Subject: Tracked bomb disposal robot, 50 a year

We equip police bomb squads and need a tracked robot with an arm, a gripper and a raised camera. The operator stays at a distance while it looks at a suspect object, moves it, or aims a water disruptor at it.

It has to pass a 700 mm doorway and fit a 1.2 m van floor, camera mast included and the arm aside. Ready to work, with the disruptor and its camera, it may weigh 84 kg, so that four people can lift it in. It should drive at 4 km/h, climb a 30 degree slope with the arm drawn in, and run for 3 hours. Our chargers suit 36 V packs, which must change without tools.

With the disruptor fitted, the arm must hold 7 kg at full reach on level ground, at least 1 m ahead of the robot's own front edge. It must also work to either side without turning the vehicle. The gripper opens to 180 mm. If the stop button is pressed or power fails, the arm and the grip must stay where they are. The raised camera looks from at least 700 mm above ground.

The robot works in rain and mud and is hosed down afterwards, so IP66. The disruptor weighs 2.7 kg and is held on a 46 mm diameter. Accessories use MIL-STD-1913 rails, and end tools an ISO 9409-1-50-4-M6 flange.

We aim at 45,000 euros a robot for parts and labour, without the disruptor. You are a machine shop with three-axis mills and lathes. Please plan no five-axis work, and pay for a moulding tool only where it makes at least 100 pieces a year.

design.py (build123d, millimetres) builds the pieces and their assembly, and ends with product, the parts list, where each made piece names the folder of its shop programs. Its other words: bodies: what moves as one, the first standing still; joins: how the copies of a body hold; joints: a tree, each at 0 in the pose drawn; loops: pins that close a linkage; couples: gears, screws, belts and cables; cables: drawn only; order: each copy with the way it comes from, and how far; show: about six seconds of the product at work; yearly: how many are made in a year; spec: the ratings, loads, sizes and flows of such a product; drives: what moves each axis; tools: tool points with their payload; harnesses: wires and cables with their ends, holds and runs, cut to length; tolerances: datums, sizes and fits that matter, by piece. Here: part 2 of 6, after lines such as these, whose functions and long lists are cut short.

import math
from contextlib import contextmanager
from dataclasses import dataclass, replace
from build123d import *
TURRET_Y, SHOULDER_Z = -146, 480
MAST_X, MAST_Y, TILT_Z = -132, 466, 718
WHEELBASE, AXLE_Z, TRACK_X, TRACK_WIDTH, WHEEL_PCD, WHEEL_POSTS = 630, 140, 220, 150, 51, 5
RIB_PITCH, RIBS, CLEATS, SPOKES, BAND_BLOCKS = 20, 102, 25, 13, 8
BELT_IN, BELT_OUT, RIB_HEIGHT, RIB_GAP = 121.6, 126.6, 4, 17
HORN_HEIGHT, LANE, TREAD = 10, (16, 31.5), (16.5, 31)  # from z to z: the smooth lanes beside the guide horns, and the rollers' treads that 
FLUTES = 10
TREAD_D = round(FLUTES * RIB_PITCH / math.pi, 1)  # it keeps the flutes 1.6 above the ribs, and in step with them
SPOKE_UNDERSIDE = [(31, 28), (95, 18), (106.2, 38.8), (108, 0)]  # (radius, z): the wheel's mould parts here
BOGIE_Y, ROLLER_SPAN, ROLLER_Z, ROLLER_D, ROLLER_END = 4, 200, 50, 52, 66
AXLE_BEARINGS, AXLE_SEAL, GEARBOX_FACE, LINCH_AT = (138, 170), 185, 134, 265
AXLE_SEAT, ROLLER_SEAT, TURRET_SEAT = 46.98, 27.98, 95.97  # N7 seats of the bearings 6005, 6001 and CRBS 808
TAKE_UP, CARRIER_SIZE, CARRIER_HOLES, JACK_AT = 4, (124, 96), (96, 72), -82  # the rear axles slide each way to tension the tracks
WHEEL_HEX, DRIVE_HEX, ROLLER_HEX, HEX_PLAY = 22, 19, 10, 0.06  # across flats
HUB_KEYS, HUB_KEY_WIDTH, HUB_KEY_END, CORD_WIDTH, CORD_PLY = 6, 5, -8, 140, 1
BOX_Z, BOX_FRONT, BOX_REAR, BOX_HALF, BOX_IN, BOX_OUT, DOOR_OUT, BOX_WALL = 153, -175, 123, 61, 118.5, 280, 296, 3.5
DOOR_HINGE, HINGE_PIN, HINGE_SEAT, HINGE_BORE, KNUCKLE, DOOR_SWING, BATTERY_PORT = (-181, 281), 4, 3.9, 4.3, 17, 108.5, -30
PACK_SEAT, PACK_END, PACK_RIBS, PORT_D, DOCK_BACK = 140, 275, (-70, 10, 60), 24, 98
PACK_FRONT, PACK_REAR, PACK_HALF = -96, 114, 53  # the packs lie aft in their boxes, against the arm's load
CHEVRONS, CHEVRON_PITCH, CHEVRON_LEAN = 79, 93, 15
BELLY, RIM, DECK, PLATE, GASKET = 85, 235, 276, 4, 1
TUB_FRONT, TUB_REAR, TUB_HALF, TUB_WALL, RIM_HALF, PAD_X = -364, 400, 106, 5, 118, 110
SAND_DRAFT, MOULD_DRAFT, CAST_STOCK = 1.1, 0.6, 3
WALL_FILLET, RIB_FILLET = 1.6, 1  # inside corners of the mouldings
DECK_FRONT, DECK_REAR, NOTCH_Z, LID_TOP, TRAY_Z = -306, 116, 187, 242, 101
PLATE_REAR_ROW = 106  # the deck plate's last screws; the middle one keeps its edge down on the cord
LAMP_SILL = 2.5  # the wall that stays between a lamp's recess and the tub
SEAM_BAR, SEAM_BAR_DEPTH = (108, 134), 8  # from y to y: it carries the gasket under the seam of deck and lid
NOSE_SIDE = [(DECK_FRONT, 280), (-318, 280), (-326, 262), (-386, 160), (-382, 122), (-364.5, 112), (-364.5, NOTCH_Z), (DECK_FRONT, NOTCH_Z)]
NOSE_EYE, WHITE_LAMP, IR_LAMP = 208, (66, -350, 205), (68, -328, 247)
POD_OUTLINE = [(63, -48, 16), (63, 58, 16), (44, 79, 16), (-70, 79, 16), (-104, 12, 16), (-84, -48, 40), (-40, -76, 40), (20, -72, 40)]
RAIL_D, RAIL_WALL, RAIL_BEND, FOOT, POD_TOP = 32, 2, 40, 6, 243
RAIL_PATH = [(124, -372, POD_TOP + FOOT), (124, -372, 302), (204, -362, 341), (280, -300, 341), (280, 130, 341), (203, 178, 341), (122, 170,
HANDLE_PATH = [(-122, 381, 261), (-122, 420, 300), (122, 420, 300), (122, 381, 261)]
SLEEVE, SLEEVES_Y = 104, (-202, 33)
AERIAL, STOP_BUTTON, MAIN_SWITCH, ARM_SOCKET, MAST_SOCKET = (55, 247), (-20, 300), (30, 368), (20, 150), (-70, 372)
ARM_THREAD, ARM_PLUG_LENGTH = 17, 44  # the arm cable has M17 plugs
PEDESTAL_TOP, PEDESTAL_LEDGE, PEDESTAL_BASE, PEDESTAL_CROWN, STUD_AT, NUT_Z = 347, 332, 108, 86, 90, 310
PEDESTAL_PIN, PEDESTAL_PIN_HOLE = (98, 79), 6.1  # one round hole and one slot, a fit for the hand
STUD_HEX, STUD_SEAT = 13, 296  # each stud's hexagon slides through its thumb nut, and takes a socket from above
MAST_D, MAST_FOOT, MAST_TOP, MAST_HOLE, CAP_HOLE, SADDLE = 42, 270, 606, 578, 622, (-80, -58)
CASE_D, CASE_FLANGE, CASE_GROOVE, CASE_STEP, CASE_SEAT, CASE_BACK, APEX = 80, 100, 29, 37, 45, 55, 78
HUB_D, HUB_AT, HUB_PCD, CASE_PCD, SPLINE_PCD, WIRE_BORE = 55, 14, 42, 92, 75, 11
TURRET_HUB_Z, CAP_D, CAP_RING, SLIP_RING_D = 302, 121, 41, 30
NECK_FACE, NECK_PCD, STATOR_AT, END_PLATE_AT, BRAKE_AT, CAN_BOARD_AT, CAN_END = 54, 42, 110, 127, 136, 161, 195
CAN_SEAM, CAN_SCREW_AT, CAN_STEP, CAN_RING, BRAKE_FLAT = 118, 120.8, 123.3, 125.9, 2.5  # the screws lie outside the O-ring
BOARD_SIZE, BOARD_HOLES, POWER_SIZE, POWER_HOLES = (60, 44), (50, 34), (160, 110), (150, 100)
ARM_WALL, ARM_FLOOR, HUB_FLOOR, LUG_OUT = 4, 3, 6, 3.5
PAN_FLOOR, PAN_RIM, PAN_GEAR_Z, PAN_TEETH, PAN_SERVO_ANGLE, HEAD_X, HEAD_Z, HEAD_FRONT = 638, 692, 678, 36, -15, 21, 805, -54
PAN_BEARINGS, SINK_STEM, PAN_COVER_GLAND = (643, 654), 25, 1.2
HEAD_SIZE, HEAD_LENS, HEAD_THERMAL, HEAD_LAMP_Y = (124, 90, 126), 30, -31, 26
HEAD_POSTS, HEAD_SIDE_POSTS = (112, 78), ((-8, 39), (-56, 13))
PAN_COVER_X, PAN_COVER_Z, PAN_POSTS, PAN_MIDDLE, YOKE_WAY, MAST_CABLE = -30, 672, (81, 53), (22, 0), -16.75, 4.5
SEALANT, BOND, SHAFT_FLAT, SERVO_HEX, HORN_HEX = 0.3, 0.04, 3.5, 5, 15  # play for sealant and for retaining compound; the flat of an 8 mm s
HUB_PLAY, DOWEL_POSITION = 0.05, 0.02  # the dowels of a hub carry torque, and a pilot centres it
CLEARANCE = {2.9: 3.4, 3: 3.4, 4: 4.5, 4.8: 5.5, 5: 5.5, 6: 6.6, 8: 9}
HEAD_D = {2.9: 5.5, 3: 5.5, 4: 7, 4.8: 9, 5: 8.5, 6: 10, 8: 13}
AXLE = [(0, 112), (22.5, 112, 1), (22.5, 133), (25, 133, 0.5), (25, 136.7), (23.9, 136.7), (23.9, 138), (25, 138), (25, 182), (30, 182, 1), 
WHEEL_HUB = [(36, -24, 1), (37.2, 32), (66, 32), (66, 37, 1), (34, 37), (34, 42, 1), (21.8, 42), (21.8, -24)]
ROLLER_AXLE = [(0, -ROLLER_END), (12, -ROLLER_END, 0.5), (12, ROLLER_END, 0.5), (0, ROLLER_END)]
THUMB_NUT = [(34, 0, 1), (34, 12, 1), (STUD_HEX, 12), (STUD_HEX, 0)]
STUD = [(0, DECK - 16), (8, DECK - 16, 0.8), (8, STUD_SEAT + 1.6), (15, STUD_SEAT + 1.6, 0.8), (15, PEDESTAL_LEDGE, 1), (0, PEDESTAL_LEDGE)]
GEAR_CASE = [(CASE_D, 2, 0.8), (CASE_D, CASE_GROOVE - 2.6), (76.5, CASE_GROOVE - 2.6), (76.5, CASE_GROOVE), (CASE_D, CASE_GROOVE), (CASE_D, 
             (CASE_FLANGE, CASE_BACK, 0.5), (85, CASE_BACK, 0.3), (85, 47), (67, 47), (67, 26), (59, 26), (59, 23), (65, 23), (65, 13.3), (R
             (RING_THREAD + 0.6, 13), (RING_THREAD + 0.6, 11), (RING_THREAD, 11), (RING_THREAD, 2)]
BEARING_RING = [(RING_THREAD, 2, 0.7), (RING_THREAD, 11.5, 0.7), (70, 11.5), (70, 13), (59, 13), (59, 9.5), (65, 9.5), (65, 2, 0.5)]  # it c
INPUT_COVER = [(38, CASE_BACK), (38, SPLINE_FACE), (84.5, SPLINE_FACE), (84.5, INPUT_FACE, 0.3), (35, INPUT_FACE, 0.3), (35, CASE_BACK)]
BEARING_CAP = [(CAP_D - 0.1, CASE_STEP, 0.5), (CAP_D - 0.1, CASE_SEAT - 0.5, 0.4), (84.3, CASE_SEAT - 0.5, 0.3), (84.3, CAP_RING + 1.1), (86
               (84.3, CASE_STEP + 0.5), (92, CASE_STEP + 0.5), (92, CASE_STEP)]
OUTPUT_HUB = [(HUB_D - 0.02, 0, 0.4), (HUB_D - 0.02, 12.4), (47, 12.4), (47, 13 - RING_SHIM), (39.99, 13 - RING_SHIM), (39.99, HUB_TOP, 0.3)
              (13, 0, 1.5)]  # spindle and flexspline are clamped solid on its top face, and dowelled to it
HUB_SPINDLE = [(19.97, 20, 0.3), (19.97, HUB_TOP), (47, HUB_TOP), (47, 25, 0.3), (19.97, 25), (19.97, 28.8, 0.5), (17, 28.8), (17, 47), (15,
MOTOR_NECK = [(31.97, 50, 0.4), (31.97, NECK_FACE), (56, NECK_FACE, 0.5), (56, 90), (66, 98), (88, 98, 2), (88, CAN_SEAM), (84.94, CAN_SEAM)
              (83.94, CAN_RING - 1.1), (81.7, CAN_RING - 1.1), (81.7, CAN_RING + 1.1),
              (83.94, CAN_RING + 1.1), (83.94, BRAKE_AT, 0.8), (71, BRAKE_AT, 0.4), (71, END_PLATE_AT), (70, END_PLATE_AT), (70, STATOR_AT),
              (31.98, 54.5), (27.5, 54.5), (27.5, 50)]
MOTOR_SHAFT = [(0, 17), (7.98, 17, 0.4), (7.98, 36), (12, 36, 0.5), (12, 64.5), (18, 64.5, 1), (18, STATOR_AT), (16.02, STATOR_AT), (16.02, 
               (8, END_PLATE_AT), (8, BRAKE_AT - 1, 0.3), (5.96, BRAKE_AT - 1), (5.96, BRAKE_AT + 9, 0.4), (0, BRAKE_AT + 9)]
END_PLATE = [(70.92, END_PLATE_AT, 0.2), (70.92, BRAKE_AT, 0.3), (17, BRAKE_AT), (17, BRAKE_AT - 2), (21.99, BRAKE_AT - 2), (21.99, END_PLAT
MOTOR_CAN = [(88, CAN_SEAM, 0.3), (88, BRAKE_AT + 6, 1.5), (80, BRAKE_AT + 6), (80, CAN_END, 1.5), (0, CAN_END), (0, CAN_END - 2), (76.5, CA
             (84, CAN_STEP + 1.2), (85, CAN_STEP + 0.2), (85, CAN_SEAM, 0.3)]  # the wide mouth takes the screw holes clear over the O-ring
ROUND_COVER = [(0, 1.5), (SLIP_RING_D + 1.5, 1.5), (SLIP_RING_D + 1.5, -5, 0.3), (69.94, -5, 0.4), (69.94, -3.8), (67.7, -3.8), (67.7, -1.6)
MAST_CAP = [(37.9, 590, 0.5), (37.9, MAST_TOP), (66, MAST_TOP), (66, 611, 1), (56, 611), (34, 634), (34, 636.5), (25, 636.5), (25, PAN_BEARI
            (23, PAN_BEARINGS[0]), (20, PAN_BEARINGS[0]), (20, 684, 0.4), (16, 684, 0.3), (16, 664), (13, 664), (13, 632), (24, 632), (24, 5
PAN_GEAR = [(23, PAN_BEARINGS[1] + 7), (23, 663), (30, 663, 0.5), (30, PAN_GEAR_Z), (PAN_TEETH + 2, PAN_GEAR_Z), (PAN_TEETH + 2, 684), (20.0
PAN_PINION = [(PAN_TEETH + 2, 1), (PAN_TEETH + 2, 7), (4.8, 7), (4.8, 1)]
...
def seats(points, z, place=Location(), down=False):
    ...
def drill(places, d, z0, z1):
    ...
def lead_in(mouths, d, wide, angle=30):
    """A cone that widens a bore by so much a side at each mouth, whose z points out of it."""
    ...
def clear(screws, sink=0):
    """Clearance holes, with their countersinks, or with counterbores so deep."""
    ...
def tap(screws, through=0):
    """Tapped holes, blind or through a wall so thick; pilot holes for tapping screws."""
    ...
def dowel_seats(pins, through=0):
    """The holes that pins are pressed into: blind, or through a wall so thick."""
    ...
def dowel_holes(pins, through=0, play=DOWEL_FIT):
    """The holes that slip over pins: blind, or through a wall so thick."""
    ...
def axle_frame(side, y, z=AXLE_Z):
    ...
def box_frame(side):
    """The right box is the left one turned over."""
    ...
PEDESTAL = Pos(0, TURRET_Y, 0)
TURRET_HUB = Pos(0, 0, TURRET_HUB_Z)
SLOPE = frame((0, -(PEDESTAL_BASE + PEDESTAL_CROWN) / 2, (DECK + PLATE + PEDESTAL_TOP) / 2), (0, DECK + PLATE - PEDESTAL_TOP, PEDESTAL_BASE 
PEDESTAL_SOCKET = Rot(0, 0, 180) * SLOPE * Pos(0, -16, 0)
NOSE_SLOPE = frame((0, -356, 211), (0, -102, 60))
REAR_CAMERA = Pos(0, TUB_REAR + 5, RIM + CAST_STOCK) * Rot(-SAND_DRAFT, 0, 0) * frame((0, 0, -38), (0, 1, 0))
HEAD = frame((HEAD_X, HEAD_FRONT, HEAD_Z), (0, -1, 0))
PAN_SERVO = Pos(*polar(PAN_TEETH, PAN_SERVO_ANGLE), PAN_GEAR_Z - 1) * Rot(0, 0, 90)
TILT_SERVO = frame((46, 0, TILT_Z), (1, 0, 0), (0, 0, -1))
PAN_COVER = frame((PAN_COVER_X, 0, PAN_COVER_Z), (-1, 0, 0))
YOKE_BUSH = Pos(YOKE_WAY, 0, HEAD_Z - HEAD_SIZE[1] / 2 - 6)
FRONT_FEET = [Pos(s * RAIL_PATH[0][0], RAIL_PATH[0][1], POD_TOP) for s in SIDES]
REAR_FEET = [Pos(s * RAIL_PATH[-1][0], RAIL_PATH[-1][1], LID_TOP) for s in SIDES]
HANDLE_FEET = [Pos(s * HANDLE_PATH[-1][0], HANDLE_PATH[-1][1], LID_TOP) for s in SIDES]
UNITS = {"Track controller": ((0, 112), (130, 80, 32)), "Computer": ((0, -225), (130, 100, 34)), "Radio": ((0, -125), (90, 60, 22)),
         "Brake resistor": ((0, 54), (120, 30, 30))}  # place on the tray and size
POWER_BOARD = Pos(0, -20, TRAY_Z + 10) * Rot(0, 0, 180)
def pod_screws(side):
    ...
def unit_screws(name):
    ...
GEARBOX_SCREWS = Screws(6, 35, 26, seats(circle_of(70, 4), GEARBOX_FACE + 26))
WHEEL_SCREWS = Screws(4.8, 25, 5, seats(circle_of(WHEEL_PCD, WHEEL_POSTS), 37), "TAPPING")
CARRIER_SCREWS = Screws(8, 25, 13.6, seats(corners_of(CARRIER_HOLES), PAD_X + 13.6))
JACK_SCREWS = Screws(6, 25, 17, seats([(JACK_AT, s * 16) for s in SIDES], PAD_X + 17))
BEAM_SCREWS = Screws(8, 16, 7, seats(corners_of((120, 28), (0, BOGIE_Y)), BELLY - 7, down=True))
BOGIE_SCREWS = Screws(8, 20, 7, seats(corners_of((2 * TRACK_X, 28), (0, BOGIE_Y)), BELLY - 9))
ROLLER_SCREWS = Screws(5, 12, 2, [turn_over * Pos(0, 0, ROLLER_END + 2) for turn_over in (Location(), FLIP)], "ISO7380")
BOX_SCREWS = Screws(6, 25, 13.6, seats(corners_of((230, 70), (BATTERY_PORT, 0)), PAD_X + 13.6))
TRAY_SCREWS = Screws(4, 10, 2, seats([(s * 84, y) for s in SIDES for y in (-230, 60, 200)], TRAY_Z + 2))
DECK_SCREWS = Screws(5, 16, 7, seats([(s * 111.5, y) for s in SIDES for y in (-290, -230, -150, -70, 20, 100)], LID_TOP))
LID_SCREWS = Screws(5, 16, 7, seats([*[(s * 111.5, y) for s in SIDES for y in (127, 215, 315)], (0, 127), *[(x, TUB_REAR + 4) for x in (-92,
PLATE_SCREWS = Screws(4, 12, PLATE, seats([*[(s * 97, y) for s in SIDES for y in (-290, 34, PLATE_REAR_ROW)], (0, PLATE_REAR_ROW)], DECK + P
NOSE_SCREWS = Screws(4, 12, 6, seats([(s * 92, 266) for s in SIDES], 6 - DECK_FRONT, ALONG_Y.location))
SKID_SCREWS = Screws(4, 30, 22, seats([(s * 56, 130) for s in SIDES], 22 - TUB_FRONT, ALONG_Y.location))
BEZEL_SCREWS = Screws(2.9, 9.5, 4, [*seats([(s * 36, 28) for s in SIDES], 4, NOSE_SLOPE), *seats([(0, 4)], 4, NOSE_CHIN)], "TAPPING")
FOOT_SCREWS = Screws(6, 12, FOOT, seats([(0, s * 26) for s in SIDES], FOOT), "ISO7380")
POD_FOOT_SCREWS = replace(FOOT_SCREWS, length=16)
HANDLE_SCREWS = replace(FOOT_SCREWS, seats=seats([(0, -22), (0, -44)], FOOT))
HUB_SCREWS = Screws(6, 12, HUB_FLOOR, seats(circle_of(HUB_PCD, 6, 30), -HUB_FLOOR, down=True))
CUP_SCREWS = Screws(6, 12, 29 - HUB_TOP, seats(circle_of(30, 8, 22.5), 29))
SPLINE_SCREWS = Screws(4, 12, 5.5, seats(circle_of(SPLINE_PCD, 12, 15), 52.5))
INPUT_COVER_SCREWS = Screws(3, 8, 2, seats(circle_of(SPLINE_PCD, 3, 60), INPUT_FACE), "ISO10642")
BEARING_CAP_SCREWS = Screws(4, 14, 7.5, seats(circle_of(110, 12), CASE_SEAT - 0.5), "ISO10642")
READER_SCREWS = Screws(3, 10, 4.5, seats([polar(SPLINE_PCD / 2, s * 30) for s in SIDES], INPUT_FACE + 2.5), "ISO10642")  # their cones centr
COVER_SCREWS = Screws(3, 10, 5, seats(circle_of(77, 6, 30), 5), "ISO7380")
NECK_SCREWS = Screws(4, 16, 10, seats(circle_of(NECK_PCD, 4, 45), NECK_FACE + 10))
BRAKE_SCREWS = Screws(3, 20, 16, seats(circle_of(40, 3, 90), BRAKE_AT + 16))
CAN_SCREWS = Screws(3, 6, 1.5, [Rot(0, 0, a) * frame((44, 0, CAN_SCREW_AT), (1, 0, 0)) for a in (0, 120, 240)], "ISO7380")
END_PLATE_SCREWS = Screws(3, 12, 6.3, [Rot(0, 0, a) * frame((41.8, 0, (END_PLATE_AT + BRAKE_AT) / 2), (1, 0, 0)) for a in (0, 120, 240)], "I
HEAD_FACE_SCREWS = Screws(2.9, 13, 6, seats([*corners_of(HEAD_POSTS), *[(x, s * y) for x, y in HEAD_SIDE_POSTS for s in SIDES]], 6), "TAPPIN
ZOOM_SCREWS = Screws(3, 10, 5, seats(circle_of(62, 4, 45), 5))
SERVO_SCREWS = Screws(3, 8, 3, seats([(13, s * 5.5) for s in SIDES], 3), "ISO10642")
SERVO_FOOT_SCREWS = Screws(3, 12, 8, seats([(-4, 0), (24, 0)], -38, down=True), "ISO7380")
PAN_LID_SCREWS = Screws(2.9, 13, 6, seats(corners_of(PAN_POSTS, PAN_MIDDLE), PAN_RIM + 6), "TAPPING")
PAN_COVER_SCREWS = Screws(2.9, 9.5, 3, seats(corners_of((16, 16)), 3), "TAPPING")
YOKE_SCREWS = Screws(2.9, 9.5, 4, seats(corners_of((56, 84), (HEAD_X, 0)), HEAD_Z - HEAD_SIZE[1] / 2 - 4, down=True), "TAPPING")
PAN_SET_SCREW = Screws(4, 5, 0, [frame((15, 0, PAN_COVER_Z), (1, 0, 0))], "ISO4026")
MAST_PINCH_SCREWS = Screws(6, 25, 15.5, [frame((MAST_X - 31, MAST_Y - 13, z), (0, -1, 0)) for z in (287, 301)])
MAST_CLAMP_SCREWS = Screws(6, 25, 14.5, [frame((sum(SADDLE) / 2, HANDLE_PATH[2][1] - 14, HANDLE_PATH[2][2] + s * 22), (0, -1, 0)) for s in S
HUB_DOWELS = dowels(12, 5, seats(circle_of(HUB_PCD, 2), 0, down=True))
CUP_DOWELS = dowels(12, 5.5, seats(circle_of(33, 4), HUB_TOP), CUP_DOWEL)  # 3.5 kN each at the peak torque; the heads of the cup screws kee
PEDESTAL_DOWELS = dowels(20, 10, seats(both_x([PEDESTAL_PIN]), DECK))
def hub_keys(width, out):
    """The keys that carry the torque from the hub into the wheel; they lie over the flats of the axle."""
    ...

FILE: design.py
def make_wheel():
    tip, rim, wall = BELT_IN - 0.05, 118, 4.2
    with BuildPart() as fin:
        pad(outline([(92, 20), *both_y([(113, 66, 3), (tip - draft_over(66), 66, 2), (tip, 0)]), (109.7, -58), (109, 0), (107.5, 42), (94.5, 19.5)]), -wall, wall, ALONG_Y)
        trim(parted_wall(wall, 70), 0, 130, ALONG_X)
    with BuildPart() as web:
        pad(outline([(31, -24), (92, -20), (109.7, -58), (110, 0), (108, 42), (94.5, 20), (31, 30)]), -wall, wall, ALONG_Y)
        trim(outline(both_x([(wall / 2 + draft_over(z - 45), z) for z in (-30, 50)])), 0, 130, ALONG_X)
    with BuildPart() as spoke:
        pad(outline([*SPOKE_UNDERSIDE, (111, 0), (108.5, 47), (93.5, 21.2), (31, 31)]), -7, 7, ALONG_Y)
        trim(parted_wall(12, 55), 0, 130, ALONG_X)
        add([fin.part, web.part])
        roots = [((r0 + r1) / 2, s * wall / 2, (z0 + z1) / 2) for (r0, z0), (r1, z1) in zip(SPOKE_UNDERSIDE, SPOKE_UNDERSIDE[1:]) for s in SIDES]
        fillet([spoke.edges().sort_by_distance(root)[0] for root in roots], WALL_FILLET)  # between web and flange
    with BuildPart() as part:
        turn([(2 * r, *rest) for r, *rest in both_y([(108, 0), (108.1, 1.7), (rim, 1.7), (rim + 0.1, 7.5), (tip - draft_over(7.5), 7.5, 1.5), (tip, 0)])])
        fillet([edge for edge in part.edges().filter_by(GeomType.CIRCLE) if abs(edge.radius - rim) < 0.01], RIB_FILLET)
        turn([(0, -24), (65, -24), (66.1, 28), (66, 32), (0, 32)])
        with PolarLocations(0, SPOKES):
            add(spoke.part)
        fillet([edge for edge in part.edges() if edge.geom_type != GeomType.LINE and edge.bounding_box().size.Z > 45], RIB_FILLET)  # between the webs and the boss
        revolve(Plane.XZ * outline([(20.7, -24), (30, -24), (29.45, 28.5, WALL_FILLET), (21.25, 28.5, WALL_FILLET)]), Axis.Z, mode=Mode.SUBTRACT)
        drawn(disc(9.6, *circle_of(WHEEL_PCD, WHEEL_POSTS)), 28.5, 8)
        turn([(0, -24), (36.2, -24), (37.4, 32), (0, 32)], Mode.SUBTRACT)
        drawn(hub_keys(HUB_KEY_WIDTH, 19.5), -24, HUB_KEY_END - 0.5)
        tap(WHEEL_SCREWS)
        drawn(disc(CLEARANCE[WHEEL_SCREWS.size], *circle_of(WHEEL_PCD, WHEEL_POSTS)), 32, 25, Mode.SUBTRACT)  # the pilot holes' mouths are relieved
    return part.part


def make_wheel_hub():
    with BuildPart() as part:
        turn(WHEEL_HUB)
        pocket(hexagon(WHEEL_HEX), -24, 42)
        pocket(hub_keys(HUB_KEY_WIDTH + 0.1, 22), -24, HUB_KEY_END)
        clear(WHEEL_SCREWS)
    return part.part


def make_axle():
    with BuildPart() as part:
        turn(AXLE)
        pocket(disc(40) - hexagon(WHEEL_HEX - HEX_PLAY), 196, 261)
        pocket(disc(40) - hexagon(DRIVE_HEX - HEX_PLAY), 112, 133)
        pocket(disc(6.2, (0, LINCH_AT)), -15, 15, ALONG_Y)
    return part.part


def axle_seats(start):
    """The snout of a pod or carrier: two bearing seats, a land between them, and the seal."""
    inner, outer = AXLE_BEARINGS
    turn([(0, start), (58, start), (58, 192, 1.5), (0, 192)])
    turn([(0, PAD_X), (AXLE_SEAT, PAD_X), (AXLE_SEAT, inner + 12), (42, inner + 12), (42, outer), (AXLE_SEAT, outer), (AXLE_SEAT, 191.5), (AXLE_SEAT + 1, 192), (0, 192)], Mode.SUBTRACT)


POD_FACET_TURN = -math.degrees(math.atan2(67, 34))
POD_FACET = frame((-87, 45.5, 0), (*polar(1, 90 - POD_FACET_TURN), 0), (0, 0, 1))


def make_left_pod():
    foot = axle_frame(1, -WHEELBASE / 2).inverse() * FRONT_FEET[0]
    rail_seat = outline([(-22, 60), (-22, POD_TOP - AXLE_Z, 3), (-92, POD_TOP - AXLE_Z, 3), (-92, 88, 6), (-70, 60)])
    with BuildPart() as part:
        pad(outline(POD_OUTLINE), PAD_X, 168)
        chamfer(rim_at(part, 168), 9)
        pad(blend(outline(POD_OUTLINE) + rail_seat, 3.5), PAD_X, 141)
        pocket([slot((z, -26), (z, 16), 4.2) for z in range(116, 158, 8)], -4, 0, POD_FACET)  # cooling fins
        axle_seats(160)
        pocket(disc(81), PAD_X, GEARBOX_FACE)
        pocket(outline([(-48, 40, 9), (-48, -44, 9), (-76, -44, 9), (-94, 10, 9), (-64, 70, 9), (10, 70, 9), (10, 47, 9), (-30, 47, 9)]), PAD_X, 158)
        pocket(slot((-28, -57), (14, -55), 18), PAD_X, 158)
        clear(pod_screws(1), 12)
        tap(POD_FOOT_SCREWS.at(foot))
    return part.part


def make_right_pod():
    return mirrored(make_left_pod(), Plane.YZ)


def carrier_seal_outline():
    return slot((-2 * TAKE_UP, 0), (2 * TAKE_UP, 0), 92.5)


def make_drive_carrier():  # the motors lie aft, where they outweigh the arm's load
    with BuildPart() as part:
        pad(centred(*CARRIER_SIZE, 8), PAD_X, PAD_X + 12)
        pad(disc(92), PAD_X, GEARBOX_FACE + GEARBOX_SCREWS.grip)
        axle_seats(PAD_X)
        pocket(disc(81), PAD_X, GEARBOX_FACE)
        pocket([slot((x - TAKE_UP, y), (x + TAKE_UP, y), 9) for x, y in corners_of(CARRIER_HOLES)], PAD_X, PAD_X + 12)
        pocket(cord_band(carrier_seal_outline(), 1.8), PAD_X, PAD_X + 1.2)
        clear(GEARBOX_SCREWS)
    return part.part


def make_jack_block():
    with BuildPart() as part:
        pad(rect(JACK_AT - 8, JACK_AT + 8, -24, 24, 2), PAD_X, PAD_X + 17)
        clear(JACK_SCREWS)
        pocket(disc(8, (0, PAD_X + 8)), JACK_AT - 8, JACK_AT + 8, ALONG_X)
    return part.part


def make_cross_beam():
    with BuildPart() as part:
        pad(rect(-TRACK_X - 14, TRACK_X + 14, BOGIE_Y - 25, BOGIE_Y + 25, 6), BELLY - 16, BELLY)
        pocket(rect(-46, 46, BOGIE_Y - 17, BOGIE_Y + 17, 9), BELLY - 16, BELLY - 4)
        for screws in (BEAM_SCREWS, BOGIE_SCREWS):
            clear(screws, 9)
            lead_in([seat * Pos(0, 0, 9) for seat in screws.seats], HEAD_D[screws.size] + 0.7, 0.5, 45)
    return part.part


def bogie_frame(side):
    return frame((side * TRACK_X, BOGIE_Y, ROLLER_Z), (1, 0, 0))


def make_bogie():
    ends, top = [(s * ROLLER_SPAN / 2, 0) for s in SIDES], BELLY - 16 - ROLLER_Z
    with BuildPart() as part:
        pad(outline(both_x([(118.5, top, 18), (118.5, -18.5, 18), (80, -18.5, 20), (50, -4, 20)])), -12, 12)
        pocket(disc(24, *ends), -12, 12)
        for s in SIDES:
            pocket(disc(ROLLER_SEAT, *ends), s * 4, s * 12)
            pocket(slot((s * 36, 8), (s * 66, 6), 13), -12, 12)
        tap(replace(BOGIE_SCREWS, seats=BOGIE_SCREWS.seats[:2]).seen_from(bogie_frame(1)))
    return part.part


def make_roller():
    with BuildPart() as part:
        turn([(16, 12), (16, TREAD[0]), (TREAD_D, TREAD[0], 1), (TREAD_D, TREAD[1]), (ROLLER_D, TREAD[1]), (ROLLER_D, ROLLER_END, 1.5), (0, ROLLER_END), (0, TREAD[1]), (12.3, TREAD[1]), (12.3, 12)])
        pocket(disc(10, *circle_of(ROLLER_D + 3, FLUTES)), TREAD[1], ROLLER_END)
        pocket(hexagon(ROLLER_HEX + 0.2), TREAD[1], ROLLER_END)
    return part.part


def make_roller_axle():
    with BuildPart() as part:
        turn(ROLLER_AXLE)
        for s in SIDES:
            pocket(disc(20) - hexagon(ROLLER_HEX - HEX_PLAY), s * 29, s * ROLLER_END)
        tap(ROLLER_SCREWS)
    return part.part


# ======== Side boxes ========
def box_outline(by=0):
    return rect(BOX_FRONT + by, BOX_REAR - by, by - BOX_HALF, BOX_HALF - by, max(7 - by, 2))


def chevron_places():
    return [Pos(CHEVRONS - k * CHEVRON_PITCH, 0, DOOR_OUT - 1) for k in range(3)]


def chevron_outline(side, grow=0):
    x, y = 17 + grow, 3 - grow
    return outline([(-x - CHEVRON_LEAN / 2, side * y), (x - CHEVRON_LEAN / 2, side * y), (x + CHEVRON_LEAN / 2, side * (51 - y)), (CHEVRON_LEAN / 2 - x, side * (51 - y))])


def knuckles(numbers, root, parting):
    with BuildPart() as row:
        pad(slot(DOOR_HINGE, root, 10), -BOX_HALF, BOX_HALF, ALONG_Y)
        trim(Sketch() + [Pos(k * KNUCKLE + lug, parting) * parted_wall(3.6, 20) for k in numbers for lug in (-6.4, 0, 6.4) if abs(k * KNUCKLE + lug) < BOX_HALF - 9], BOX_FRONT - 15, BOX_FRONT + 3, ALONG_X)
    return row.part


def side_box_moulding():
    floor, ear = BOX_IN + BOX_WALL, (BOX_REAR + 10, 0)
    hinge_row = knuckles((-3, -1, 1, 3), (BOX_FRONT, BOX_OUT - 12), BOX_OUT)
    with BuildPart() as part:
        drawn(box_outline(), BOX_OUT, BOX_IN)
        drawn([Pos(BOX_FRONT - 1, k * KNUCKLE) * centred(10, 4.2) for k in (-3, -1, 1, 3)], BOX_OUT, PACK_SEAT)
        add(hinge_row)
        drawn(slot((BOX_REAR - 2, 0), ear, 18), BOX_OUT, BOX_OUT - 4)
        drawn(disc(13, ear), BOX_OUT - 4, BOX_OUT - 12)
        pad(disc(13, ear), BOX_OUT, BOX_OUT + GASKET)
        drawn(box_outline(BOX_WALL), BOX_OUT, floor, Mode.SUBTRACT)
        guides = [Pos(x, 0) * centred(4.2, 2 * BOX_HALF - 4) for x in PACK_RIBS] + [rect(a, b, -2.1, 2.1) for a, b in ((BOX_FRONT + 2, PACK_FRONT + 4), (BOX_REAR - 20, BOX_REAR - 2))]
        drawn(guides, floor, BOX_OUT - 8)  # guides and stops of the pack
        fillet(inside_corners(edge for edge in part.edges() if abs(edge.bounding_box().min.Z - floor) < 0.01), WALL_FILLET)
        drawn(rect(PACK_FRONT - 1.8, PACK_REAR + 1.8, -PACK_HALF - 1.8, PACK_HALF + 1.8), BOX_OUT, PACK_SEAT, Mode.SUBTRACT)
        drawn(disc(16, *corners_of((230, 70), (BATTERY_PORT, 0))) + disc(33, (BATTERY_PORT, 0)), BOX_IN, PAD_X)
        fillet(part.edges(Select.LAST).group_by(Axis.Z)[-1], WALL_FILLET)
        drawn(disc(PORT_D + 1.4, (BATTERY_PORT, 0)), PAD_X, floor, Mode.SUBTRACT)  # the dock's O-ring passes freely
        pocket(disc(6, ear), BOX_OUT - 12, BOX_OUT + GASKET)
        clear(BOX_SCREWS)
    return part.part

def box_door_moulding():
    inside, floor = BOX_OUT + GASKET, DOOR_OUT - BOX_WALL
    hinge_row = knuckles((-2, 0, 2), (BOX_FRONT, inside + 9), inside)
    with BuildPart() as part:
        drawn(box_outline(), inside, DOOR_OUT)
        chamfer(rim_at(part, DOOR_OUT), 4)
        pad([rect(BOX_FRONT + 6, BOX_REAR - 6, y - 1.5, y + 1.5) for y in (-34, 0, 34)], DOOR_OUT, DOOR_OUT + 1.5)
        add(hinge_row)
        drawn(slot((BOX_REAR - 2, 0), (BOX_REAR + 10, 0), 18), inside, inside + 5)
        drawn(box_outline(BOX_WALL), inside, floor, Mode.SUBTRACT)
        fillet(rim_at(part, floor), WALL_FILLET)
        for x in PACK_RIBS:  # ribs that keep the pack in
            drawn(Pos(x, 0) * centred(2.4, 80), floor, PACK_END)
            fillet(part.edges(Select.LAST).group_by(Axis.Z)[-1], RIB_FILLET)
        pocket([Pos(place.position.X, 0) * chevron_outline(s, 0.3) for place in chevron_places() for s in SIDES], DOOR_OUT - 1, DOOR_OUT + 2)
        pocket(disc(5.5, (BOX_REAR + 10, 0)), inside, inside + 5)
    return part.part


def with_hinge_bore(moulding, d):
    with BuildPart() as part:
        add(moulding)
        pocket(disc(d, DOOR_HINGE), -BOX_HALF, BOX_HALF, ALONG_Y)
    return part.part


def make_side_box():
    return with_hinge_bore(side_box_moulding(), HINGE_SEAT)


def make_box_door():
    return with_hinge_bore(box_door_moulding(), HINGE_BORE)


def make_door_gasket():  # closed-cell foam, squeezed by a third, against dirt; the pack and its dock have their own seals
    with BuildPart() as part:
        pad(box_outline() - box_outline(5), 0, 1.5 * GASKET)
    return part.part


def make_upper_chevron():
    with BuildPart() as part:
        pad(chevron_outline(1), 0, 4)
        pocket([slot((x - CHEVRON_LEAN * 0.42, 7), (x + CHEVRON_LEAN * 0.42, 44), 2.5) for x in (-8.5, 0, 8.5)], 2.8, 4)
    return part.part


def make_lower_chevron():
    return mirrored(make_upper_chevron(), Plane.XZ)


# ======== Hull ========
TUB_PADS = [(TUB_FRONT + 2, -257), (-156, -134), (BATTERY_PORT - 19, BATTERY_PORT + 19), (74, 96), (222, 376)]  # from y to y


def drafted(x, y0, y1, r, top, bottom, mode=Mode.ADD):
    """A block of the casting, symmetric in x, that narrows downward."""
    d = (top - bottom) * math.tan(math.radians(SAND_DRAFT))
    return taper([(rect(d - x, x - d, y0 + d, y1 - d, r), bottom), (rect(-x, x, y0, y1, r), top)], mode=mode)


def tub_side(by):
    return outline([(TUB_FRONT - 20, RIM + 9), (TUB_FRONT - 20, 126 + 1.4 * by), (-343 + 0.4 * by, BELLY + by, 20 - by), (374 - 0.4 * by, BELLY + by, 20 - by), (TUB_REAR + 20, 131 + 1.4 * by), (TUB_REAR + 20, RIM + 9)])


def tub_room():
    with BuildPart() as room:
        drafted(TUB_HALF - TUB_WALL, TUB_FRONT + TUB_WALL, TUB_REAR - TUB_WALL, 6, RIM + CAST_STOCK, BELLY)
        trim(tub_side(TUB_WALL), -RIM_HALF, RIM_HALF, ALONG_X)
        for screws, r in ((TRAY_SCREWS, 7), (BEAM_SCREWS, 10)):  # bosses on the floor
            with Locations(*[(seat.position.X, seat.position.Y, BELLY) for seat in screws.seats]):
                Cone(r, r - 1.5, TRAY_Z - BELLY, align=(Align.CENTER, Align.CENTER, Align.MIN), mode=Mode.SUBTRACT)
        drafted(RIM_HALF, *SEAM_BAR, 2, RIM + CAST_STOCK, RIM - SEAM_BAR_DEPTH, Mode.SUBTRACT)
    return room.part


def tub_casting(cored=True):
    """The tub as it is cast, with stock on its rim and pads."""
    top, room = RIM + CAST_STOCK, tub_room()
    with BuildPart() as part:
        drafted(TUB_HALF, TUB_FRONT, TUB_REAR, 10, top, BELLY)
        add([drafted(PAD_X + 4.5, y0, y1, 4, top, BELLY + 8, Mode.PRIVATE) for y0, y1 in TUB_PADS])
        drafted(14, TUB_REAR - 20, TUB_REAR + 5, 4, top, 186)  # pad of the rear camera
        trim(tub_side(0), -RIM_HALF, RIM_HALF, ALONG_X)
        drafted(RIM_HALF, DECK_FRONT - 10, TUB_REAR + 11, 8, top, RIM - 13)
        fin = taper([(centred(208, 3.2), 192), (centred(232, 4.8), RIM - 12)], mode=Mode.PRIVATE)
        with Locations(*[(0, y) for y in range(2, 212, 14) if not 68 < y < 102]):  # cooling fins under the rim
            add(fin)
        if cored:
            add(room, mode=Mode.SUBTRACT)
    return part.part


def make_hull_tub():
    with BuildPart() as part:
        add(tub_casting())
        pocket(centred(300, 900), RIM, RIM + 5)
        pocket(rect(-150, 150, TUB_FRONT - 5, DECK_FRONT), NOTCH_Z, RIM)
        for s in SIDES:
            pocket([rect(y0 - 1, y1 + 1, BELLY, RIM - 13) for y0, y1 in TUB_PADS], s * PAD_X, s * (PAD_X + 5), ALONG_X)
            pocket([slot((WHEELBASE / 2 - TAKE_UP, AXLE_Z), (WHEELBASE / 2 + TAKE_UP, AXLE_Z), 82), disc(PORT_D, (BATTERY_PORT, BOX_Z))], s * 96, s * PAD_X, ALONG_X)
            pocket(disc(80, (-WHEELBASE / 2, AXLE_Z)), s * (PAD_X - 6), s * PAD_X, ALONG_X)  # the pod bears round its screws only
            lead_in([box_frame(s) * Pos(BATTERY_PORT, 0, PAD_X)], PORT_D, 0.7)
            rear = frame((0, WHEELBASE / 2, AXLE_Z), (s, 0, 0))
            for screws in (pod_screws(s).at(axle_frame(s, -WHEELBASE / 2)), CARRIER_SCREWS.at(rear), JACK_SCREWS.at(rear), BOX_SCREWS.at(box_frame(s))):
                tap(screws, through=13)
        for screws in (DECK_SCREWS, LID_SCREWS, TRAY_SCREWS, BEAM_SCREWS):
            tap(screws)
        tap(SKID_SCREWS, through=9)
        drill([REAR_CAMERA], 12, -12, 1)
    return part.part


def make_hull_gasket():  # closed-cell foam; a washer in each hole stops the squeeze at a third
    with BuildPart() as part:
        pad(rect(-RIM_HALF, RIM_HALF, DECK_FRONT, TUB_REAR + 11, 8) - rect(-102, 102, DECK_FRONT - 20, TUB_REAR - 4.5, 6), 0, 1.5 * GASKET)
        pad(rect(-RIM_HALF, RIM_HALF, *SEAM_BAR), 0, 1.5 * GASKET)
        pocket(disc(9.2, *[(s.position.X, s.position.Y) for s in (*DECK_SCREWS.seats, *LID_SCREWS.seats)]), 0, 1.5 * GASKET)
    return part.part


STUDS = corners_of((2 * STUD_AT, 2 * STUD_AT), (0, TURRET_Y))


def deck_opening():
    bosses = [(TURRET_Y - STUD_AT, 80, 16), (TURRET_Y + STUD_AT, 80, 16), (34, 91, 12)]
    wall = [(80, DECK_FRONT + 10, 7), (80, DECK_FRONT + 22, 5), (102, DECK_FRONT + 34, 7)]  # the front corners take the plate's first screws
    for y, x, half in bosses:
        wall += [(102, y - half - 8, 7), (x, y - half + 4, 5), (x, y + half - 4, 5), (102, y + half + 8, 7)]
    return outline(both_x([*wall, (102, 88, 7), (80, DECK_REAR - 4, 7), (20, DECK_REAR - 4, 7), (8, PLATE_REAR_ROW - 6, 5)]))


def deck_band(width):
    """The cord runs round the opening, inside all screws and studs."""
    return cord_band(deck_opening(), width, -2)


def make_deck_frame():
    with BuildPart() as part:
        pad(rect(-RIM_HALF, RIM_HALF, DECK_FRONT, DECK_REAR, 3), RIM + GASKET, LID_TOP)
        pad(rect(-TUB_HALF, TUB_HALF, DECK_FRONT, DECK_REAR, 3), LID_TOP, DECK)
        pocket(deck_opening(), RIM, DECK)
        pocket(deck_band(1.8), DECK - 1.2, DECK)
        clear(DECK_SCREWS)
        tap(PLATE_SCREWS)
        tap(NOSE_SCREWS)
        tap(Screws(8, 16, 0, seats(STUDS, DECK)))
        dowel_seats(PEDESTAL_DOWELS.at(PEDESTAL))
    return part.part


def make_deck_plate():
    with BuildPart() as part:
        pad(rect(-PAD_X, PAD_X, DECK_FRONT + 0.5, DECK_REAR, 4), DECK, DECK + PLATE)
        clear(PLATE_SCREWS)
        pocket(disc(9, *STUDS), DECK, DECK + PLATE)
        clear(PEDESTAL_DOWELS.at(PEDESTAL))
    return part.part


def make_rear_lid():
    rail, handle = RAIL_PATH[-1][1], HANDLE_PATH[-1][1]
    ears = [(RIM_HALF, rail - 44), (140, rail - 30), (140, rail + 30), (RIM_HALF, rail + 44), (RIM_HALF, handle - 72), (140, handle - 58), (140, TUB_REAR + 11)]
    with BuildPart() as part:
        pad(outline(both_x([(RIM_HALF, DECK_REAR + GASKET, 2), *[(*p, 9) for p in ears]])), RIM + GASKET, LID_TOP)
        pocket(rect(-92, 92, 200, 320, 12), RIM, LID_TOP - 3)
        pocket([disc(12, MAST_SOCKET, AERIAL, MAIN_SWITCH), disc(ARM_THREAD, ARM_SOCKET), disc(16.2, STOP_BUTTON)], RIM, LID_TOP)
        clear(LID_SCREWS)
        tap(FOOT_SCREWS.at(*REAR_FEET), through=6)
        tap(HANDLE_SCREWS.at(*HANDLE_FEET), through=6)
    return part.part


def make_tray():
    with BuildPart() as part:
        pad(rect(-92, 92, -282, 210, 6), TRAY_Z, TRAY_Z + 2)
        pocket(rect(-60, 60, -60, 20, 8), TRAY_Z, TRAY_Z + 2)
        clear(TRAY_SCREWS)
        for name in UNITS:
            tap(unit_screws(name), through=2)
        pocket(disc(3, *corners_of(POWER_HOLES, (0, POWER_BOARD.position.Y))), TRAY_Z, TRAY_Z + 2)
    return part.part


BEZEL_FRONT = [(0, 134), (12, 146), (36, 154), (39, 182), (33, 186), (33, 226), (38, 230), (35, 264)]
WINDOW_HALF = [(20, -48), (25, -40), (25, 36), (20, 44)]
WHITE_LAMP_PLATE = [(-15, -11), (2, -15), (15, -8), (15, 14), (-15, 6)]
IR_LAMP_PLATE = [(-15, -9), (15, -4), (15, 10), (-15, 5)]


def lamp_place(lamp, side):
    return frame((side * lamp[0], lamp[1], lamp[2]), (0, -1, 0))


def make_nose():
    half = PAD_X - 0.4
    cheek = [(-364.5, 76), (-397, 92), (-417, 152), (-384, 218), (-350, 218), (-364.5, 192)]
    root = [(-364.5, 114), (-378, 124), (-383, 158), (-358, 203), (-350, 204), (-364.5, 192)]
    panel = [(44, -48, 2), (60, -38), (83, -38, 2), (83, 22, 2), (44, 4, 2)]
    with BuildPart() as part:
        pad(outline(NOSE_SIDE), -half, half, ALONG_X)
        trim(outline(both_x([(half, 70), (half, 266), (half - 8, 280)])), 300, 420, ALONG_Y)
        for s in SIDES:  # facets that rise to the pods
            taper([(outline(root), s * 84), (outline(cheek), s * half)], ALONG_X)
        pocket(outline([(DECK_FRONT, NOTCH_Z), (-344, NOTCH_Z), (-344, 222), (-322, 236), (-322, 258), (DECK_FRONT, 258)]), -84, 84, ALONG_X)
        pocket([outline([(s * x, *rest) for x, *rest in panel]) for s in SIDES], -2, 1, NOSE_SLOPE)  # sunk facets round the white lamps
        pocket(rect(-21, 21, 176, 244, 5), 347, 400, ALONG_Y)  # camera well
        pocket(disc(22 + SEALANT, (0, NOSE_EYE)), 330, 350, ALONG_Y)
        for s in SIDES:
            for lamp, plate, d in ((WHITE_LAMP, WHITE_LAMP_PLATE, 14), (IR_LAMP, IR_LAMP_PLATE, 8)):
                flare = [(outline([(s * x * k, y * k) for x, y in plate]), z) for k, z in ((1.03, 0), (1.5, 30))]
                add(taper(flare, lamp_place(lamp, s), Mode.PRIVATE).split(Plane.XY.offset(NOTCH_Z + LAMP_SILL)), mode=Mode.SUBTRACT)
                drill([lamp_place(lamp, s)], d + SEALANT, -12, 0)
        wall = Pos(0, TUB_FRONT, RIM + CAST_STOCK) * Rot(SAND_DRAFT, 0, 0) * ALONG_Y.location
        pad(disc(12, *[tuple(seat.position)[:2] for seat in SKID_SCREWS.seen_from(wall).seats]), 0, 4, wall)  # bosses that bear on the tub's drafted wall
        clear(NOSE_SCREWS, 20)
        tap(BEZEL_SCREWS)
        clear(replace(SKID_SCREWS, grip=SKID_SCREWS.length))
    return part.part


def nose_skin(thick):
    """A layer on the nose's front, seen from the side."""
    face = NOSE_SIDE[1:5]
    return outline([*face, *[(y - thick, z) for y, z in reversed(face)]])


def make_nose_bezel():
    with BuildPart() as part:
        pad(nose_skin(11), -45, 45, ALONG_X)
        trim(outline(both_x(BEZEL_FRONT)) + rect(-43, 43, 232, 246, 4), 300, 420, ALONG_Y)
        pocket(rect(-26, 26, 48, 54, 2), 8, 20, NOSE_SLOPE)  # sunk brow
        clear(BEZEL_SCREWS, 8)
        pocket(outline(both_x([(x + 0.2, y * 1.005) for x, y in WINDOW_HALF])), 4, 20, NOSE_SLOPE)
        pocket(outline(both_x([(x - 3, y * 0.93) for x, y in WINDOW_HALF])), -1, 4, NOSE_SLOPE)
    return part.part


def make_nose_window():
    with BuildPart() as part:
        pad(outline(both_x(WINDOW_HALF)), 0, 3)
    return part.part


def make_skid():
    with BuildPart() as part:
        pad(nose_skin(6), -75, 75, ALONG_X)
        trim(outline(both_x([(60, 122), (72, 132, 3), (68, 141, 3), (44, 139), (26, 130)])), 300, 420, ALONG_Y)
        clear(SKID_SCREWS, 10)
    return part.part


def bent_tube(path):
    with BuildPart() as part:
        with BuildLine() as line:
            FilletPolyline(*path, radius=RAIL_BEND)
        sweep(Plane(origin=path[0], z_dir=Vector(path[1]) - Vector(path[0])) * (disc(RAIL_D) - disc(RAIL_D - 2 * RAIL_WALL)), line.wire())
    return part.part


def make_left_rail():
    return bent_tube(RAIL_PATH)


def make_right_rail():
    return mirrored(make_left_rail(), Plane.YZ)


def make_rear_handle():
    return bent_tube(HANDLE_PATH)


def make_rail_foot():
    with BuildPart() as part:
        pad(outline(both_x([(8, -34, 5), (18, -14, 10), (18, 14, 10), (8, 34, 5)])) - disc(10), 0, FOOT)
        clear(FOOT_SCREWS)
    return part.part


def make_handle_foot():
    rise = HANDLE_PATH[0][2] - LID_TOP
    with BuildPart() as part:
        pad(outline([(-53, 0), (14, 0), (14, rise - 14), (-13, rise + 13, 1), (-13, FOOT, 3.2), (-53, FOOT)]), -17, 17, ALONG_X)
        clear(HANDLE_SCREWS)
    return part.part


def make_rail_sleeve():
    return ring(RAIL_D + 4, RAIL_D, SLEEVE, -SLEEVE / 2)


# ======== Mast and head ========
def make_mast_tube():
    with BuildPart() as part:
        pad(disc(MAST_D) - disc(MAST_D - 4), MAST_FOOT, MAST_TOP)
        pocket(disc(13, (0, MAST_HOLE)), 0, MAST_D, ALONG_X)
    return part.part


def make_mast_clamp():
    (x0, x1), (_, y, z) = SADDLE, HANDLE_PATH[2]
    arm = outline([(MAST_X, MAST_Y - 20), (x0, y + 19, 10.5), (x0, y + 1), (x1, y + 1), (x1, y + 32), (MAST_X + 10, MAST_Y + 20)])
    with BuildPart() as part:
        pad(blend(disc(54, (MAST_X, MAST_Y)) + rect(MAST_X - 41, MAST_X, MAST_Y - 13, MAST_Y + 13) + arm, 4.5), 278, 310)
        pad(rect(x0, x1, y + 0.5, y + 22), z - 29, z + 29)
        pocket(disc(RAIL_D, (y, z)), x0 - 10, x1, ALONG_X)
        pocket([disc(MAST_D, (MAST_X, MAST_Y)), rect(MAST_X - 45, MAST_X, MAST_Y - 2.5, MAST_Y + 2.5)], 270, 320)
        clear(MAST_PINCH_SCREWS, 6)
        tap(MAST_PINCH_SCREWS, through=12)
        tap(MAST_CLAMP_SCREWS)
    return part.part


def make_mast_clamp_cap():
    _, y, z = HANDLE_PATH[2]
    with BuildPart() as part:
        pad(blend(disc(46, (y, z)) + rect(y - 14, y + 14, z - 32, z + 32), 3.5) & rect(y - 30, y - 0.5, z - 29, z + 29), *SADDLE, ALONG_X)
        pocket(disc(RAIL_D, (y, z)), *SADDLE, ALONG_X)
        clear(MAST_CLAMP_SCREWS, 6)
    return part.part


def make_mast_cap():
    with BuildPart() as part:
        turn(MAST_CAP)
        pocket([Rot(0, 0, a) * blend(rect(2.5, 50, 2.5, 50) - disc(35), 8.5) for a in range(45, 360, 90)], 611, 636)  # four gussets with round roots
        pocket(disc(13, (0, CAP_HOLE)), 0, 30, ALONG_X)
    return part.part


def make_pan_gear():
    with BuildPart() as part:
        turn(PAN_GEAR)
        pocket(disc(50) - gear_outline(1, PAN_TEETH), PAN_GEAR_Z, 684)
        drill(PAN_SET_SCREW.seats, 4, -8, 1)
    return part.part


def make_pan_pinion():
    with BuildPart() as part:
        turn(PAN_PINION)
        pocket(disc(50) - gear_outline(1, PAN_TEETH), 1, 7)
        pocket(hexagon(SERVO_HEX), 1, 7)
    return part.part


def pan_room():
    return blend(rect(-21, 65, -29, 29) - disc(11, *corners_of(PAN_POSTS, PAN_MIDDLE)), 2)


def pan_band(width):
    return cord_band(pan_room(), width, -1.5)


def make_pan_box():
    lower, upper = PAN_BEARINGS
    with BuildPart() as part:
        pad(rect(-24, 68, -32, 32, 6), PAN_FLOOR, PAN_RIM)
        chamfer(rim_at(part, PAN_FLOOR), 1.5)
        pocket(pan_room(), PAN_FLOOR + 6, PAN_RIM)
        pad(disc(38), PAN_FLOOR + 2, upper + 7)
        turn([(0, PAN_FLOOR), (32.3, PAN_FLOOR), (32.3, lower + 7), (29, lower + 7), (29, upper), (32.3, upper), (32.3, upper + 7), (0, upper + 7)], Mode.SUBTRACT)  # seal and bearings are potted in, lined up on a mandrel
        for s in SIDES:  # flutes
            pocket([slot((x, 652), (x, 682), 5) for x in range(-8, 60, 15)], s * 31, s * 33, ALONG_Y)
        pad(centred(24, 24, 4), -7, 0, PAN_COVER)
        drill([PAN_COVER], 6, -10, 0)  # the key reaches the gear's set screw here
        drill([PAN_COVER], 10.2, -PAN_COVER_GLAND, 0)
        tap(PAN_COVER_SCREWS.at(PAN_COVER))
        pad(rect(-10, 30, -7, 7, 2), -37, -30, PAN_SERVO)
        clear(SERVO_FOOT_SCREWS.at(PAN_SERVO), 2)
        tap(PAN_LID_SCREWS)
    return part.part


def make_pan_cover():
    with BuildPart() as part:
        pad(centred(24, 24, 4), 0, 3)
        turn([(0, 3), (12, 3), (12, 5, 1), (0, 5)])
        clear(PAN_COVER_SCREWS)
    return part.part


def rotor_keyway():
    """A slip ring's rotor floats in its bore, and is only taken along by its lug."""
    return slot((0, 0), (-6, 0), 2.8)


def make_tilt_housing():
    with BuildPart() as part:
        pad(rect(-25.5, 69.5, -33.5, 33.5, 7), PAN_RIM, PAN_RIM + 6)
        pad(outline(both_x([(21, PAN_RIM + 1), (21, TILT_Z + 21, 14)])), -7, 49, ALONG_X)
        pad(outline(both_x([(22.5, PAN_RIM + 1), (22.5, TILT_Z + 23, 15)])), 4, 12, ALONG_X)
        pocket(outline(both_x([(18, PAN_RIM), (18, TILT_Z + 18, 11)])), -3, 46, ALONG_X)
        pad(rect(-10, 3, -9, 9) + disc(15), PAN_RIM - 7, PAN_RIM)  # socket of the slip ring
        pocket(disc(10.5), PAN_RIM - 7, PAN_RIM + 3)
        pocket(rotor_keyway(), PAN_RIM - 7, PAN_RIM - 2)
        pocket(disc(12.1, (0, TILT_Z)), -8, 0, ALONG_X)
        pad(disc(16), 3, 3.7, TILT_SERVO)
        drill([TILT_SERVO], 8, -1, 4)
        drill([TILT_SERVO], 9.8, 1.7, 4)  # gland of the horn's O-ring
        pocket(pan_band(1.8), PAN_RIM, PAN_RIM + 1.2)
        clear(SERVO_SCREWS.at(TILT_SERVO))
        clear(PAN_LID_SCREWS)
    return part.part


def make_tilt_pin():
    return turned(TILT_PIN)


def yoke_arm(x0, x1, side):
    top = HEAD_Z - HEAD_SIZE[1] / 2
    pad(outline(both_x([(12, TILT_Z - 13, 11), (15, top - 2)])), x0, x1, ALONG_X)
    for s in SIDES:  # a channel in each edge
        pocket(slot(((x0 + x1) / 2, TILT_Z + 8), ((x0 + x1) / 2, top - 12), (x1 - x0) / 2), s * 11, s * 16, ALONG_Y)
    pad(rect(HEAD_X + side * 0.3, HEAD_X + side * 44, -48, 48, 4), top - 4, top)
    clear(YOKE_SCREWS)


def make_driven_yoke():
    with BuildPart() as part:
        yoke_arm(50, 59, 1)
        pocket(hexagon(HORN_HEX + 0.2), 4, 7, TILT_SERVO)
        clear(Screws(3, 8, 3, [TILT_SERVO * Pos(0, 0, 10)]), 4)
    return part.part


def make_idle_yoke():
    with BuildPart() as part:
        yoke_arm(-23, -8, -1)
        pad(disc(20, (0, TILT_Z)), -8, -7.3, ALONG_X)
        pad(disc(11, (0, TILT_Z)), -26, -23, ALONG_X)  # cap of the pivot
        pocket(disc(12.3, (0, TILT_Z)), -21, -7, ALONG_X)
        pocket(disc(14.4, (0, TILT_Z)), -9.2, -7, ALONG_X)  # gland of the pin's O-ring
        pocket(disc(8.5, (YOKE_WAY, 0)), TILT_Z, HEAD_Z)  # wire way
    return part.part


def make_head_shell():
    width, height, depth = HEAD_SIZE
    with BuildPart() as part:
        pad(centred(width, height, 7), -depth, 0)
        fillet(rim_at(part, -depth), 6)
        pad(rect(-width / 2 - 1, width / 2 + 1, -height / 2, height / 2 + 1, 7), -12, 0)  # band behind the face
        pocket(centred(width - 6, height - 6, 4) - disc(10, *corners_of(HEAD_POSTS)), 5 - depth, 0)
        pad(disc(8, *[(x, s * y) for x, y in HEAD_SIDE_POSTS for s in SIDES]), -12, 0)
        screws = YOKE_SCREWS.seen_from(HEAD)
        for seat in screws.seats:
            pad(disc(9), -12, -5, seat)
        tap(screws)
        for s in SIDES:  # scallops in the sides
            pocket([slot((y, -62), (y, -22), 9) for y in (-18, 0, 18)], s * (width / 2 - 1), s * width, ALONG_X)
        pocket([slot((x, 22), (x, 92), 9) for x in (-36, -12, 12, 36)], height / 2 - 1, height, ON_TOP)  # and in the top
        drill([HEAD.inverse() * YOKE_BUSH], 8.5, 5, 11)
        tap(HEAD_FACE_SCREWS)
    return part.part


def lens_seat(x):
    """Window seat and screws of a zoom camera, in a face 8 thick."""
    pocket(disc(42, (x, 0)), 0, 8)
    pocket(disc(46.3, (x, 0)), 4, 10)
    clear(ZOOM_SCREWS.at(Pos(x, 0)), 5)


def make_head_face():  # aluminium: it carries the heat of the cameras and lamps to the air
    def lamps(width):
        return [slot((HEAD_THERMAL - 8, s * HEAD_LAMP_Y), (HEAD_THERMAL + 12, s * HEAD_LAMP_Y), width) for s in SIDES]

    with BuildPart() as part:
        pad(centred(*HEAD_SIZE[:2], 7), 0, 8)
        chamfer(rim_at(part, 8), 1.5)
        pocket([outline(both_y([(-14, 13, 1.5), (1, 6, 1.5)])), *[outline([(x, s * y, 1.5) for x, y in ((-4, 15), (3, 12), (5, 16), (0, 34), (-4, 34))]) for s in SIDES]], 6, 8)
        pad([disc(53, (HEAD_LENS, 0)), disc(30, (HEAD_THERMAL, 0))], 8, 10)
        pad(blend(Pos(HEAD_THERMAL, 0) * centred(31, 2 * HEAD_LAMP_Y) + lamps(24), 1.2), 8, 9)  # rims of the lamps
        pad(blend(disc(53, (HEAD_LENS, 0)) + [outline([(38, s * 22), (42, s * 38), (50, s * 38), (45, s * 19)]) for s in SIDES], 1.2), 8, 9)  # ribs of the lens
        pocket(disc(2.5, (-9, 4), (-9, -4), (-3, 0), (-56, 5), (-56, -5)), 4, 8)  # dimples
        lens_seat(HEAD_LENS)
        pocket([disc(22 + SEALANT, (HEAD_THERMAL, 0)), *lamps(18.4)], 0, 10)
        clear(HEAD_FACE_SCREWS, 3)
    return part.part


# ======== Gear cartridge and motor can ========
def make_gear_case():
    with BuildPart() as part:
        turn(GEAR_CASE)
        pocket(disc(4, *circle_of(CASE_PCD, 8)), CASE_SEAT, CASE_BACK)
        tap(SPLINE_SCREWS)
    return part.part


def make_bearing_ring():
    with BuildPart() as part:
        turn(BEARING_RING)
        pocket(disc(5, *circle_of(59, 4)), 9.5, 13)  # for the peg spanner
    return part.part

def make_input_cover():
    with BuildPart() as part:
        turn(INPUT_COVER)
        clear(INPUT_COVER_SCREWS)
        clear(READER_SCREWS)
    return part.part


def make_output_hub():
    with BuildPart() as part:
        turn(OUTPUT_HUB)
        tap(HUB_SCREWS)
        tap(CUP_SCREWS)
        dowel_seats(HUB_DOWELS)
        dowel_seats(CUP_DOWELS)
    return part.part


def make_hub_spindle():
    with BuildPart() as part:
        turn(HUB_SPINDLE)
        clear(CUP_SCREWS)
        dowel_holes(CUP_DOWELS, CUP_SCREWS.grip, HUB_PLAY)
    return part.part


def make_motor_neck():
    with BuildPart() as part:
        turn(MOTOR_NECK)
        clear(NECK_SCREWS)
        pocket(disc(7, (0, NECK_PCD / 2)), NECK_FACE, 64)  # wire way
        pocket(slot((0, 28), (0, 35.5), 9), STATOR_AT - 9, BRAKE_AT)  # wire way past the stator
        drill(END_PLATE_SCREWS.seats, CLEARANCE[3], -8, 0)
        lead_in([seat * Pos(0, 0, 0.5) for seat in END_PLATE_SCREWS.seats], 3, 2.36, 45)  # countersinks, under the can
        tap(CAN_SCREWS)
    return part.part


def make_motor_shaft():
    with BuildPart() as part:
        turn(MOTOR_SHAFT)
        pocket(rect(SHAFT_FLAT, 6, -5, 5), 17, 36)  # flat for the pinion's set screw
        pocket(rect(BRAKE_FLAT - 0.03, 6, -5, 5), BRAKE_AT - 1, BRAKE_AT + 9)  # the brake's disc floats on this flat
    return part.part


def make_end_plate():
    with BuildPart() as part:
        turn(END_PLATE)
        pocket([slot((0, s * 31), (0, s * 40), 11) for s in SIDES], END_PLATE_AT, BRAKE_AT)
        tap(BRAKE_SCREWS, through=9)
        pocket(disc(3, *corners_of(BOARD_HOLES)), END_PLATE_AT, BRAKE_AT)
        tap(END_PLATE_SCREWS)
    return part.part


def make_motor_can():
    with BuildPart() as part:
        turn(MOTOR_CAN)
        drill(CAN_SCREWS.seats, 3.4, -4, 1)
    return part.part


def make_round_cover():
    with BuildPart() as part:
        turn(ROUND_COVER)
        pocket(disc(40) - disc(34), 4, 5)
        pocket([slot(polar(23, a), polar(35, a), 3) for a in range(0, 360, 90)], 4, 5)
        pocket(slot((10, 0), (18.5, 0), 4), -5, 1.5)  # the slip ring's lug lies loosely in this notch
        pocket([Rot(0, 0, a) * outline(both_y([(40.5, 0, 40), (37.2, 16, 3), (42, 19), (46, 0)])) for a in range(0, 360, 60)], 3.5, 5)  # lugs remain under the screws
        clear(COVER_SCREWS)
    return part.part


# ======== Turret and shoulder ========
def octagon(half, flat, r=None):
    corner = (r,) if r else ()
    return outline(both_x([(flat, -half, *corner), (half, -flat, *corner), (half, flat, *corner), (flat, half, *corner)]))


def pedestal_mouth():
    return octagon(90, 62, 12)


def pedestal_band(width):
    """The cord runs round the hollow, inside the studs and dowels."""
    return cord_band(pedestal_mouth(), width, -4)


def make_pedestal():
    foot, quarters = DECK + PLATE, [Rot(0, 0, a) for a in range(0, 360, 90)]
    flute = [(slot((0, -22), (0, 16), 4), -5), (slot((0, -22), (0, 16), 16), 1)]
    with BuildPart() as part:
        pad(octagon(PEDESTAL_BASE, 96, 5), foot, PEDESTAL_LEDGE)
        chamfer(rim_at(part, PEDESTAL_LEDGE), 3)
        pad(octagon(92, 54) & disc(194), PEDESTAL_LEDGE, PEDESTAL_TOP)
        for k, quarter in enumerate(quarters):
            pocket(rect(-64, 64, -60, 60), 0, 40, quarter * SLOPE)
            for x in (-34, 0, 34):
                if x or k != 2:
                    taper(flute, quarter * SLOPE * Pos(x, 0), Mode.SUBTRACT)
        for s in SIDES:  # windows of the thumb nuts, and the notches under them
            pocket([rect(t * 68, t * 120, NUT_Z, NUT_Z + 14, 4.2) for t in SIDES], s * 71, s * 120, ALONG_Y)
            pocket([rect(t * 72, t * 120, foot - 9, foot + 11, 3.5) for t in SIDES], s * 98, s * 120, ALONG_Y)
        seat = [(0, 0), (HUB_D, 0), (HUB_D, 1), (92, 1), (92, CASE_GROOVE), (TURRET_SEAT, CASE_GROOVE), (TURRET_SEAT, CASE_STEP), (CAP_D, CASE_STEP), (CAP_D, CASE_SEAT), (0, CASE_SEAT)]
        turn([(d, TURRET_HUB_Z + z) for d, z in seat], Mode.SUBTRACT)
        pocket(octagon(81, 51, 12) - disc(119), foot, PEDESTAL_LEDGE)
        pocket(pedestal_mouth() - disc(119), foot, 305)
        pocket(pedestal_band(1.8), foot, foot + 1.2)
        pocket(disc(121), foot, TURRET_HUB_Z - HUB_FLOOR)
        pocket(disc(14), foot, TURRET_HUB_Z)
        for d, z in ((CLEARANCE[8], foot), (18, STUD_SEAT), (20, NUT_Z + 7)):
            pocket(disc(d, *corners_of((2 * STUD_AT, 2 * STUD_AT))), z, PEDESTAL_LEDGE)
        x, y = PEDESTAL_PIN
        pocket([disc(PEDESTAL_PIN_HOLE, (x, y)), slot((-x - 1, y), (1 - x, y), PEDESTAL_PIN_HOLE)], foot, foot + 7)
        lead_in([TURRET_HUB * Pos(0, 0, 1)], HUB_D, 0.3, 45)
        clear(HUB_SCREWS.at(TURRET_HUB))
        dowel_holes(HUB_DOWELS.at(TURRET_HUB), HUB_FLOOR, HUB_PLAY)
        tap(BEARING_CAP_SCREWS.at(TURRET_HUB))
        drill([PEDESTAL_SOCKET], ARM_THREAD, -20, 0)
    return part.part


def make_bearing_cap():
    with BuildPart() as part:
        turn(BEARING_CAP)
        clear(BEARING_CAP_SCREWS)
    return part.part


def make_thumb_nut():
    with BuildPart() as part:
        turn(THUMB_NUT)
        pocket([disc(7, *circle_of(38, 10)), hexagon(STUD_HEX + 0.2)], 0, 12)
    return part.part


def make_stud():
    with BuildPart() as part:
        turn(STUD)
        trim(hexagon(STUD_HEX), DECK - 20, PEDESTAL_LEDGE)
    return part.part
